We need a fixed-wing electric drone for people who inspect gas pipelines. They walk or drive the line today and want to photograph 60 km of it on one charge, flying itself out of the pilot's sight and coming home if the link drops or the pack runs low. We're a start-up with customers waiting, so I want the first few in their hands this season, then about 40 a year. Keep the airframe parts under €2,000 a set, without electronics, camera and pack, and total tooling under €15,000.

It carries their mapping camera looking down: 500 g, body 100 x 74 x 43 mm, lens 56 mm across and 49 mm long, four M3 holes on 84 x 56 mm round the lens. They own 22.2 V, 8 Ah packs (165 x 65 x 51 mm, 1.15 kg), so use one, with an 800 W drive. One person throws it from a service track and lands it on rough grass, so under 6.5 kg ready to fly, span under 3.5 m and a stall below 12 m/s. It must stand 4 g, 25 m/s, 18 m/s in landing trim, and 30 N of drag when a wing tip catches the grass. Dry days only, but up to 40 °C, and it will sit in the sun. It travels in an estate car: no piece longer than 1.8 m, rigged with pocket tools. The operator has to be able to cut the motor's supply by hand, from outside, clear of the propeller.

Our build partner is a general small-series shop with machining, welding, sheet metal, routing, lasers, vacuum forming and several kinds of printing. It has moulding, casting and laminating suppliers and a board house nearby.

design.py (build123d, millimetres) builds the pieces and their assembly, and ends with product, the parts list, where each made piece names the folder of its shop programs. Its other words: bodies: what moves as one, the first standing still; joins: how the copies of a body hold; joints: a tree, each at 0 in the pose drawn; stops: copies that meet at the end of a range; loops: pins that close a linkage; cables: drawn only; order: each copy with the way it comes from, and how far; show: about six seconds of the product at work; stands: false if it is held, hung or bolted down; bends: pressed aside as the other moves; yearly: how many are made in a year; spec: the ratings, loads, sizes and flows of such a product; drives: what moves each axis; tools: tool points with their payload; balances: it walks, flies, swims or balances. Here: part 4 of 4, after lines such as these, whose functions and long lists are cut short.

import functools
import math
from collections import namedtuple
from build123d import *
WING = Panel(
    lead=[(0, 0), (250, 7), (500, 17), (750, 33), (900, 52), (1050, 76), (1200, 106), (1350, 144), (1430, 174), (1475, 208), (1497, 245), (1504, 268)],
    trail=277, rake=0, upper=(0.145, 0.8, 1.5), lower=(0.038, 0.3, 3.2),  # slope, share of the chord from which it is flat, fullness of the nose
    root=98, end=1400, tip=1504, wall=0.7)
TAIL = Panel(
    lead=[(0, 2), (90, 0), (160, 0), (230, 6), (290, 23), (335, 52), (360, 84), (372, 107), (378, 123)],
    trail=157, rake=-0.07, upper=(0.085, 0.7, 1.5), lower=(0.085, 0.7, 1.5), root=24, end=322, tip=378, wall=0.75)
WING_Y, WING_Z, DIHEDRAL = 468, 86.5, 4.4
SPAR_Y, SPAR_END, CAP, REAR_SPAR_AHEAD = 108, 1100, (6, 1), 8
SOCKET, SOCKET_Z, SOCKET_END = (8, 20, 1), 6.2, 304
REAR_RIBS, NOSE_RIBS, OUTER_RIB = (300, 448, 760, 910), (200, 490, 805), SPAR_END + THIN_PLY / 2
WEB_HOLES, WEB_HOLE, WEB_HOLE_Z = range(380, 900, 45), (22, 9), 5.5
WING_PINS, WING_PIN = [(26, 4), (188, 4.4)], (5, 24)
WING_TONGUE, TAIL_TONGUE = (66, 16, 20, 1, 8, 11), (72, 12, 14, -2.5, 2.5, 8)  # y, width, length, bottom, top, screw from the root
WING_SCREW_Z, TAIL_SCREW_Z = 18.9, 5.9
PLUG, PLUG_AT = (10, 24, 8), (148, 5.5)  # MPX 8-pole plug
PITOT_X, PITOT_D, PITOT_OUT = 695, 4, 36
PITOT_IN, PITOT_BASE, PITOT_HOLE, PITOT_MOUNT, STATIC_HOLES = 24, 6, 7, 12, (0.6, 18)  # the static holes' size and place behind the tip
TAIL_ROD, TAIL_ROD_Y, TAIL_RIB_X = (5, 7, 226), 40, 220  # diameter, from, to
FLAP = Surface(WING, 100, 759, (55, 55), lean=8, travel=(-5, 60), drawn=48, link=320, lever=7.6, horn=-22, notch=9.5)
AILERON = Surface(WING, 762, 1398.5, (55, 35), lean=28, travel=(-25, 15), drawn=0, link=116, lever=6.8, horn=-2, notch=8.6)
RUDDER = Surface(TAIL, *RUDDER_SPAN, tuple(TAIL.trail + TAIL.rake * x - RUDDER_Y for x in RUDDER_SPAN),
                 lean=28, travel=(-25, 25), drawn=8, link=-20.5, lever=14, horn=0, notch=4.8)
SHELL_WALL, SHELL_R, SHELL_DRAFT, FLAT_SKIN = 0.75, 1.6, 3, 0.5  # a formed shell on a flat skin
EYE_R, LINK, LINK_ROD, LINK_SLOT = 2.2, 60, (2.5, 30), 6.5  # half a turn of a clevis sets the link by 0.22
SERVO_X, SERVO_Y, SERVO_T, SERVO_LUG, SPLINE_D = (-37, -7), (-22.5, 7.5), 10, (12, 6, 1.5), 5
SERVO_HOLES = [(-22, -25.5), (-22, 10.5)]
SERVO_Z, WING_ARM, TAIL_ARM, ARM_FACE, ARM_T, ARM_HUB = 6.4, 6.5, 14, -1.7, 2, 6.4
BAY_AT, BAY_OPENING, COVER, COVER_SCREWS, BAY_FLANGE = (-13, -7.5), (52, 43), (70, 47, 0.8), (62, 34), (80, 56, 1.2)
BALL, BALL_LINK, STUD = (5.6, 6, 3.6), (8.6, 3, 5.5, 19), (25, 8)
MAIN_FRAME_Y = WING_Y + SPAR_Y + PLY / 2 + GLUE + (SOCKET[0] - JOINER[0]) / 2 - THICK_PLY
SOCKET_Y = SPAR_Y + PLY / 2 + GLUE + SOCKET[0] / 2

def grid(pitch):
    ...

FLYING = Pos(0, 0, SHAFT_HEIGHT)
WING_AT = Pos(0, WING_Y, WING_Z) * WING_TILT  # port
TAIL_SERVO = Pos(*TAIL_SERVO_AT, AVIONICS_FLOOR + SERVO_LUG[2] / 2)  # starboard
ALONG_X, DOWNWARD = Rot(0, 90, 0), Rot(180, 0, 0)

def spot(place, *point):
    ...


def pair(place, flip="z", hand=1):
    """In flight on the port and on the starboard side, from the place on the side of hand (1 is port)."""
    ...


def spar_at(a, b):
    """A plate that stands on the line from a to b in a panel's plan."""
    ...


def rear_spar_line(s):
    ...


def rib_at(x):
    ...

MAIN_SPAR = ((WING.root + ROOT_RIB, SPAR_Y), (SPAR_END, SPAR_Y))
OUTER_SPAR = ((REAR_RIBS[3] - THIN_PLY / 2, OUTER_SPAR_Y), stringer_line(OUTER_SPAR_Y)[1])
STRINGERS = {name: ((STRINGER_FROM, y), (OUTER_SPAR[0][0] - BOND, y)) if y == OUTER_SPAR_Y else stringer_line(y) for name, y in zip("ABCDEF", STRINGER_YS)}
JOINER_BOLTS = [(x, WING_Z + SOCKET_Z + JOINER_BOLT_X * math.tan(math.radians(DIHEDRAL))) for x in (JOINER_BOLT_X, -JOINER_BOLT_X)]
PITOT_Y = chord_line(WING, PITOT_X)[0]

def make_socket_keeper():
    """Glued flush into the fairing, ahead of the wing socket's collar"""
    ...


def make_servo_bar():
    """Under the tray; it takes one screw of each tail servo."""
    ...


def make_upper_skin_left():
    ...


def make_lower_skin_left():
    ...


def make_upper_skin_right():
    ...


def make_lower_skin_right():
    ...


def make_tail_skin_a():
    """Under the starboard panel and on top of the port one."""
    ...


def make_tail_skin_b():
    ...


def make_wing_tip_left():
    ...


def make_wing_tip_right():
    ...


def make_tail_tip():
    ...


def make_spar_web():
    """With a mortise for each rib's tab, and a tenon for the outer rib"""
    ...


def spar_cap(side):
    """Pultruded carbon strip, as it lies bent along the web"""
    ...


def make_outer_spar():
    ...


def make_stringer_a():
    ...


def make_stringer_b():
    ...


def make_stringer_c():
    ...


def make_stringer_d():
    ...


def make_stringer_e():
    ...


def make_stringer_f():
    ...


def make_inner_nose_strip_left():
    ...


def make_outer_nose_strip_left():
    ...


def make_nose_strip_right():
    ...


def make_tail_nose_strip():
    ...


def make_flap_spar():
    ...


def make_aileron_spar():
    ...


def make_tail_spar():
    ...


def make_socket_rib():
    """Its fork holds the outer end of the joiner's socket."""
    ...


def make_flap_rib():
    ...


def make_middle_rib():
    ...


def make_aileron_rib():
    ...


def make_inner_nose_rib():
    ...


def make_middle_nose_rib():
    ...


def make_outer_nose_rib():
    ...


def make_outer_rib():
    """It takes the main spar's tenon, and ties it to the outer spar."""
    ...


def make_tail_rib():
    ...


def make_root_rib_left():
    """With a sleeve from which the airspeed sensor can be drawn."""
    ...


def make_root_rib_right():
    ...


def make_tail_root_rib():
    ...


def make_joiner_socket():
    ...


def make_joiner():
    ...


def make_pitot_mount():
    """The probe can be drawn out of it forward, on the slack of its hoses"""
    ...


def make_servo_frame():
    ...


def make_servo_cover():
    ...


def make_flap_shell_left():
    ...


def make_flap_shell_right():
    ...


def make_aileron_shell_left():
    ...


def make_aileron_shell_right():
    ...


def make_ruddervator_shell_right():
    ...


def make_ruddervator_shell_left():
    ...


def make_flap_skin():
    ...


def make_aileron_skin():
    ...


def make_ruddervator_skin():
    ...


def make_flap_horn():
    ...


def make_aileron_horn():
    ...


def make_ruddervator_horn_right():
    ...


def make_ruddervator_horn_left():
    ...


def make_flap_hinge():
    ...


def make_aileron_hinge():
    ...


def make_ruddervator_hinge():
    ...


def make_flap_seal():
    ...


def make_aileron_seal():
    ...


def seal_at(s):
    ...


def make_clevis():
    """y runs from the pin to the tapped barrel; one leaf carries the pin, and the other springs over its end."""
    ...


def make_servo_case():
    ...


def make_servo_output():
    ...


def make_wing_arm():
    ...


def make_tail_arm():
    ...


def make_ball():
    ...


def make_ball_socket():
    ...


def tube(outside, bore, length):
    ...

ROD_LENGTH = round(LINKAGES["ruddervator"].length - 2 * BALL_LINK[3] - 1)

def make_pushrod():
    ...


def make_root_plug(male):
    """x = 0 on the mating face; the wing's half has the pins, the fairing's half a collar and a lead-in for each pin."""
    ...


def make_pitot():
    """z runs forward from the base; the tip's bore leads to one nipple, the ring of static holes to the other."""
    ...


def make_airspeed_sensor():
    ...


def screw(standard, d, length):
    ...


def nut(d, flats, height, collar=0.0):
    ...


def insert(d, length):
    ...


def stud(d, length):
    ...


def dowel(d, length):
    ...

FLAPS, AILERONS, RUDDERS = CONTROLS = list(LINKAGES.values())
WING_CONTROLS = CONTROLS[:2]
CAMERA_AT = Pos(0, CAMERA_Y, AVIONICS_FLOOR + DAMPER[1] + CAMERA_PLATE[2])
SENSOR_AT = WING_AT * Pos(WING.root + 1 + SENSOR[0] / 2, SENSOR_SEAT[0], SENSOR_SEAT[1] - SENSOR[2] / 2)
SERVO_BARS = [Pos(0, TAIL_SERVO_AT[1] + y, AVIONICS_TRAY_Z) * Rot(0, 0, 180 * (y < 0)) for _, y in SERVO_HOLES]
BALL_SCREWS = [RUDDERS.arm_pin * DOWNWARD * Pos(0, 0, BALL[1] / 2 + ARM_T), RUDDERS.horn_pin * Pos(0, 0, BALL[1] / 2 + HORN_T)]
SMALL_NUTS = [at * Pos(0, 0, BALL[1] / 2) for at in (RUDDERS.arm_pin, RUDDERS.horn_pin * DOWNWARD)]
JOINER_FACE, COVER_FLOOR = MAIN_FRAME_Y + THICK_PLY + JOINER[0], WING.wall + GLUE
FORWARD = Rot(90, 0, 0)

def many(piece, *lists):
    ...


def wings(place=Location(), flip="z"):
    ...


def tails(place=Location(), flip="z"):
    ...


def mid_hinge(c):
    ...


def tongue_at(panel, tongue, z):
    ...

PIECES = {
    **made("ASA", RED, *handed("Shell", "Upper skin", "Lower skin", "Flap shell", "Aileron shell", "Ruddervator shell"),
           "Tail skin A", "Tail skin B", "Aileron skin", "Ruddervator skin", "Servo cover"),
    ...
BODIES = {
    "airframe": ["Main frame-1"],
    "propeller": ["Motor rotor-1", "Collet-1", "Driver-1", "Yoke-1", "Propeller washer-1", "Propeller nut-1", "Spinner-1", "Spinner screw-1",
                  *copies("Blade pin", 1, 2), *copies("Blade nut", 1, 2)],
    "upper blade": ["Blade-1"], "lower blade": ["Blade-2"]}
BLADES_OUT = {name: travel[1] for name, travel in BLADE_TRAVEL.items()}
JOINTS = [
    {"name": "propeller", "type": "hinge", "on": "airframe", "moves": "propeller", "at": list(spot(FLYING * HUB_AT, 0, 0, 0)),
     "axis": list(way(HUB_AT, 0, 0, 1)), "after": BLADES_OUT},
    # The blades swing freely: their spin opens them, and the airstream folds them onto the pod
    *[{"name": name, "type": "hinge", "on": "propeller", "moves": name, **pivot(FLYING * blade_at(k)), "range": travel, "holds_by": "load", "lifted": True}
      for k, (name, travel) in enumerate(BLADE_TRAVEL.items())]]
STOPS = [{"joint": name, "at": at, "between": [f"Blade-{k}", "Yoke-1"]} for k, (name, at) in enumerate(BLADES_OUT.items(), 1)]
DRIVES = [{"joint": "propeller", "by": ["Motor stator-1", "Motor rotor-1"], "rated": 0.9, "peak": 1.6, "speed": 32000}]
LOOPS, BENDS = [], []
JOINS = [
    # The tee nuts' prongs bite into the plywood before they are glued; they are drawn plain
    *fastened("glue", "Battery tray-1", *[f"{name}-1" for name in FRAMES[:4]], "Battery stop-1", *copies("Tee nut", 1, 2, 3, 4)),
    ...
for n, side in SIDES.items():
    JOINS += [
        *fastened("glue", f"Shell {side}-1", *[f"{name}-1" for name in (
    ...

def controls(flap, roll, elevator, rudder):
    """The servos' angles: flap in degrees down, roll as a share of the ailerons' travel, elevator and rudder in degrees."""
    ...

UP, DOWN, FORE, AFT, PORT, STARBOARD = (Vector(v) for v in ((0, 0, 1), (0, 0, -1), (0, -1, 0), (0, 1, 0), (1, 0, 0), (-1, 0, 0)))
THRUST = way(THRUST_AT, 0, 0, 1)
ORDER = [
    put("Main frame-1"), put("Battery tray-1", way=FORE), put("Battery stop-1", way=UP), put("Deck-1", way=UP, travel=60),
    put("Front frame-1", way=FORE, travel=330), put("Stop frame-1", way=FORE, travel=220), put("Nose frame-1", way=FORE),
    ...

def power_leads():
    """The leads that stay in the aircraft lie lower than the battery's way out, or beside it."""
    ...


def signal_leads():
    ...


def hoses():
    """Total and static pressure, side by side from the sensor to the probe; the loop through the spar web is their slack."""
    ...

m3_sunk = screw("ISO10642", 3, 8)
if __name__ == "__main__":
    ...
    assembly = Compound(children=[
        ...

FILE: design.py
        FLYING * Pos(0, WING_Y + SOCKET_Y, WING_Z) * FORWARD * make_joiner(),  # Joiner-1
        *many(screw("ISO7380", 4, 18), [FLYING * Pos(x, JOINER_FACE, z) * FORWARD * DOWNWARD for x, z in JOINER_BOLTS]),  # Joiner bolt
        *many(tube(9, 4.3, 0.8), [FLYING * Pos(x, MAIN_FRAME_Y, z) * FORWARD for x, z in JOINER_BOLTS]),  # Joiner washer
        *many(nut(4, 7, 3.2, 1.8), [FLYING * Pos(x, MAIN_FRAME_Y - 0.8, z) * FORWARD for x, z in JOINER_BOLTS]),  # Joiner nut
        FLYING * Pos(0, WING_Y, WING_Z) * make_upper_skin_left(),  # Upper skin left-1
        FLYING * Pos(0, WING_Y, WING_Z) * make_lower_skin_left(),  # Lower skin left-1
        FLYING * Pos(0, WING_Y, WING_Z) * make_upper_skin_right(),  # Upper skin right-1
        FLYING * Pos(0, WING_Y, WING_Z) * make_lower_skin_right(),  # Lower skin right-1
        wings(flip="x")[0] * make_wing_tip_left(),  # Wing tip left-1
        wings(flip="x")[1] * make_wing_tip_right(),  # Wing tip right-1
        wings(flip="x")[0] * make_root_rib_left(),  # Root rib left-1
        wings(flip="x")[1] * make_root_rib_right(),  # Root rib right-1
        *many(make_joiner_socket(), wings(Pos(WING.root, SOCKET_Y, SOCKET_Z))),  # Joiner socket
        *many(make_spar_web(), wings(spar_at(*MAIN_SPAR))),  # Spar web
        *many(spar_cap(1), wings(spar_at(*MAIN_SPAR))),  # Upper spar cap
        *many(spar_cap(-1), wings(spar_at(*MAIN_SPAR))),  # Lower spar cap
        *many(make_outer_spar(), wings(spar_at(*OUTER_SPAR))),  # Outer spar
        *many(make_flap_spar(), wings(spar_at(*rear_spar_line(FLAP)))),  # Flap spar
        *many(make_aileron_spar(), wings(spar_at(*rear_spar_line(AILERON)))),  # Aileron spar
        *many(make_socket_rib(), wings(rib_at(REAR_RIBS[0]))),  # Socket rib
        *many(make_flap_rib(), wings(rib_at(REAR_RIBS[1]))),  # Flap rib
        *many(make_middle_rib(), wings(rib_at(REAR_RIBS[2]))),  # Middle rib
        *many(make_aileron_rib(), wings(rib_at(REAR_RIBS[3]))),  # Aileron rib
        *many(make_inner_nose_rib(), wings(rib_at(NOSE_RIBS[0]))),  # Inner nose rib
        *many(make_middle_nose_rib(), wings(rib_at(NOSE_RIBS[1]))),  # Middle nose rib
        *many(make_outer_nose_rib(), wings(rib_at(NOSE_RIBS[2]))),  # Outer nose rib
        *many(make_outer_rib(), wings(rib_at(OUTER_RIB))),  # Outer rib
        *many(make_stringer_a(), wings(spar_at(*STRINGERS["A"]))),  # Stringer A
        *many(make_stringer_b(), wings(spar_at(*STRINGERS["B"]))),  # Stringer B
        *many(make_stringer_c(), wings(spar_at(*STRINGERS["C"]))),  # Stringer C
        *many(make_stringer_d(), wings(spar_at(*STRINGERS["D"]))),  # Stringer D
        *many(make_stringer_e(), wings(spar_at(*STRINGERS["E"]))),  # Stringer E
        *many(make_stringer_f(), wings(spar_at(*STRINGERS["F"]))),  # Stringer F
        wings(flip="x")[0] * make_inner_nose_strip_left(),  # Inner nose strip left-1
        wings(flip="x")[0] * make_outer_nose_strip_left(),  # Outer nose strip left-1
        wings(flip="x")[1] * make_nose_strip_right(),  # Nose strip right-1
        *many(dowel(*WING_PIN), *[wings(Pos(WING.root - WING_PIN[1] / 2, *at) * ALONG_X, "x") for at in WING_PINS]),  # Wing pin
        *many(insert(5, 6), wings(tongue_at(WING, WING_TONGUE, WING_TONGUE[4]), "x")),  # Wing insert
        *many(screw("ISO10642", 5, 16), wings(tongue_at(WING, WING_TONGUE, WING_SCREW_Z), "x")),  # Wing screw
        *many(make_root_plug(True), wings(Pos(WING.root, *PLUG_AT))),  # Wing plug
        *many(make_root_plug(False), wings(Pos(WING.root, *PLUG_AT) * Rot(0, 0, 180))),  # Wing socket
        *many(make_socket_keeper(), wings(Pos(WING.root, *PLUG_AT) * Rot(0, 0, 180))),  # Socket keeper
        FLYING * WING_AT * make_pitot_mount(),  # Pitot mount-1
        FLYING * WING_AT * Pos(PITOT_X, PITOT_Y + PITOT_IN, 0) * FORWARD * make_pitot(),  # Pitot tube-1
        FLYING * SENSOR_AT * make_airspeed_sensor(),  # Airspeed sensor-1

        FLAPS.pair(FLAPS.surface, "x")[0] * make_flap_shell_left(),  # Flap shell left-1
        FLAPS.pair(FLAPS.surface, "x")[1] * make_flap_shell_right(),  # Flap shell right-1
        AILERONS.pair(AILERONS.surface, "x")[0] * make_aileron_shell_left(),  # Aileron shell left-1
        AILERONS.pair(AILERONS.surface, "x")[1] * make_aileron_shell_right(),  # Aileron shell right-1
        *many(make_flap_skin(), pair(FLAPS.surface * Pos(0, 0, FLAT_SKIN / 2))),  # Flap skin
        *many(make_aileron_skin(), pair(AILERONS.surface * Pos(0, 0, FLAT_SKIN / 2))),  # Aileron skin
        *many(make_flap_horn(), pair(FLAPS.surface * Pos(FLAP.link, 0, 0), "x")),  # Flap horn
        *many(make_aileron_horn(), pair(AILERONS.surface * Pos(AILERON.link, 0, 0), "x")),  # Aileron horn
        *many(make_flap_hinge(), pair(mid_hinge(FLAPS), "x")),  # Flap hinge
        *many(make_aileron_hinge(), pair(mid_hinge(AILERONS), "x")),  # Aileron hinge
        *many(make_flap_seal(), pair(FLAPS.hinge * seal_at(FLAP))),  # Flap seal
        *many(make_aileron_seal(), pair(AILERONS.hinge * seal_at(AILERON))),  # Aileron seal
        *many(make_servo_frame(), *[pair(c.bay * Pos(*BAY_AT), "y") for c in WING_CONTROLS]),  # Servo frame
        *many(make_servo_cover(), *[pair(c.bay * Pos(*BAY_AT, COVER_FLOOR - COVER[2] / 2)) for c in WING_CONTROLS]),  # Servo cover
        *many(screw("TAPPING", 2.2, 6.5), *[pair(c.bay * Pos(*BAY_AT) * Pos(*at, COVER_FLOOR - COVER[2]) * DOWNWARD, "x") for c in WING_CONTROLS for at in grid(COVER_SCREWS)]),  # Cover screw
        *many(screw("TAPPING", 2.2, 6.5), *[pair(c.servo * Pos(*at, -SERVO_LUG[2] / 2) * DOWNWARD, "x") for c in WING_CONTROLS for at in SERVO_HOLES]),  # Servo screw
        *many(make_servo_case(), *[c.pair(c.servo) for c in CONTROLS]),  # Servo case
        *many(make_servo_output(), *[c.pair(c.arm) for c in CONTROLS]),  # Servo output
        *many(screw("ISO4762", 2, 6), *[c.pair(c.arm * Pos(ARM_FACE, 0, 0) * ALONG_X, "x") for c in CONTROLS]),  # Arm screw
        *many(make_wing_arm(), *[pair(c.arm) for c in WING_CONTROLS]),  # Wing arm
        *many(make_clevis(), *[pair(c.rod_end(end)) for end in (0, 1) for c in WING_CONTROLS]),  # Clevis
        *many(stud(*LINK_ROD), *[pair(c.rod_end(0) * Pos(0, (LINK - LINK_ROD[1]) / 2, 0) * FORWARD, "x") for c in WING_CONTROLS]),  # Link rod

        *many(make_tail_skin_a(), tails()),  # Tail skin A
        *many(make_tail_skin_b(), tails()),  # Tail skin B
        *many(make_tail_nose_strip(), tails()),  # Tail nose strip
        *many(make_tail_tip(), tails()),  # Tail tip
        *many(make_tail_root_rib(), tails()),  # Tail root rib
        *many(make_tail_rib(), tails(rib_at(TAIL_RIB_X))),  # Tail rib
        *many(make_tail_spar(), tails(spar_at(*rear_spar_line(RUDDER)))),  # Tail spar
        *many(tube(TAIL_ROD[0], 0, TAIL_ROD[2] - TAIL_ROD[1]), tails(Pos(TAIL_ROD[1], TAIL_ROD_Y, 0) * ALONG_X, "x")),  # Tail rod
        *many(m3_sunk, tails(tongue_at(TAIL, TAIL_TONGUE, -TAIL_SCREW_Z) * DOWNWARD, "x")),  # Tail screw
        RUDDERS.pair(RUDDERS.surface, "x")[0] * make_ruddervator_shell_left(),  # Ruddervator shell left-1
        RUDDERS.pair(RUDDERS.surface, "x")[1] * make_ruddervator_shell_right(),  # Ruddervator shell right-1
        RUDDERS.pair(RUDDERS.surface, "x")[0] * make_ruddervator_horn_left(),  # Ruddervator horn left-1
        RUDDERS.pair(RUDDERS.surface, "x")[1] * make_ruddervator_horn_right(),  # Ruddervator horn right-1
        *many(make_ruddervator_skin(), RUDDERS.pair(RUDDERS.surface * Pos(0, 0, FLAT_SKIN / 2))),  # Ruddervator skin
        *many(make_ruddervator_hinge(), RUDDERS.pair(mid_hinge(RUDDERS), "x")),  # Ruddervator hinge
        *many(make_tail_arm(), RUDDERS.pair(RUDDERS.arm)),  # Tail arm
        *many(make_ball(), RUDDERS.pair(RUDDERS.arm_pin), RUDDERS.pair(RUDDERS.horn_pin)),  # Ball
        *many(make_ball_socket(), *[RUDDERS.pair(RUDDERS.rod_end(end)) for end in (0, 1)]),  # Ball socket
        *many(screw("ISO4762", 2, 12), *[RUDDERS.pair(at, "x") for at in BALL_SCREWS]),  # Ball screw
        *many(make_servo_bar(), [FLYING * at for at in SERVO_BARS]),  # Servo bar
        *many(screw("TAPPING", 2.2, 9.5), *[RUDDERS.pair(TAIL_SERVO * Pos(*at, SERVO_LUG[2] / 2), "x") for at in SERVO_HOLES]),  # Lug screw
        *many(nut(2, 4, 1.6), *[RUDDERS.pair(at, "x") for at in SMALL_NUTS]),  # Small nut
        *many(stud(3, STUD[0]), *[RUDDERS.pair(RUDDERS.rod_end(end) * Pos(0, BALL_LINK[3] - STUD[1], 0) * FORWARD, "x") for end in (0, 1)]),  # Stud
        *many(make_pushrod(), RUDDERS.pair(RUDDERS.rod_end(0) * Pos(0, (RUDDERS.length + ROD_LENGTH) / 2, 0) * FORWARD, "x")),  # Pushrod
    ])


product = {
    "name": "Fixed-wing inspection drone",
    "yearly": 40,
    "balances": True,
    "stands": False,
    "pieces": PIECES,
    "bodies": BODIES,
    "joins": JOINS,
    "joints": JOINTS,
    "stops": STOPS,
    "loops": LOOPS,
    "bends": BENDS,
    "drives": DRIVES,
    "tools": [{"on": "Camera plate-1", "at": list(spot(FLYING * CAMERA_AT, 0, 0, 0)), "payload_kg": 0.5}],  # the camera is this payload
    # Rails and what hangs on them:
    #   22.2 V from the battery (25.2 V when full), 6 A in cruise, 38 A at launch on a full pack: male XT60, shunts, soldered leads to the XT90
    #     arming plug in the starboard side (pulled, it cuts the motor only), 60 A of fuses, female XT60, 12 AWG leads, 60 A controller limited
    #     to 40 A, three 12 AWG phases with 4 mm bullet plugs from the motor's back; no plug of these fits another's socket. The controller
    #     brakes the propeller by shorting the phases and takes its signal from the autopilot, which keeps it off until the pilot arms it by radio
    #   7.4 V, 15 A from the servo regulator, which the power board feeds through a 10 A fuse of its own and an XT30; the six servos take 12 A
    #     when all stall: 14 AWG "rail" lead to the autopilot's servo rail; from there a three-core lead to each tail servo, and a harness
    #     through each wing's 8-pole root plug to its flap and aileron servos, which plug in inside their bays (each has its own driver and potentiometer)
    #   5 V, 3 A from the power board, behind a 2 A fuse of its own: "power" lead, with the battery's voltage and current, to the autopilot, which
    #     feeds and reads the satellite receiver, radio, receiver, camera and, through the port root plug, the airspeed sensor
    "cables": [*power_leads(), *signal_leads(), *hoses()],
    "order": ORDER,
    "show": [
        {"move": {**BLADES_OUT, **controls(15, 0, 0, 0)}, "seconds": 1},
        {"move": {"propeller": 720, **controls(0, 0.9, 10, 12)}, "seconds": 1.2, "steady": True},
        {"move": {"propeller": 1440, **controls(0, -0.9, 10, -12)}, "seconds": 1.2, "steady": True},
        {"move": {"propeller": 2160, **controls(0, 0, -20, 0)}, "seconds": 1.2, "steady": True},
        {"move": {**dict.fromkeys(BLADES_OUT, 0), **controls(FLAP.drawn, 0, RUDDER.drawn, 0)}, "seconds": 1.4}],
    # Both wing loads act together, against the fuselage's weight on the joiner; nothing else holds the aircraft then. A wing tip drags in the grass at each landing
    "spec": {"size": [3000, 1566, None], "grams": 5000, "volts": 22.2, "watts": 800, "loads": [
        *[{"on": f"Spar web-{n}", "newtons": 68, "way": [0, 0, 1], "at": list(at.position)} for n, at in enumerate(wings(Pos(700, SPAR_Y, WEB_HOLE_Z)), 1)],
        {"on": "Wing tip left-1", "newtons": 30, "way": list(AFT), "at": list(wings(Pos(WING.end + 20, 200, 0))[0].position)},
        {"on": "Yoke-1", "newtons": 50, "way": list(THRUST)}, {"joint": "propeller", "newton_metres": 1.6}]},
}
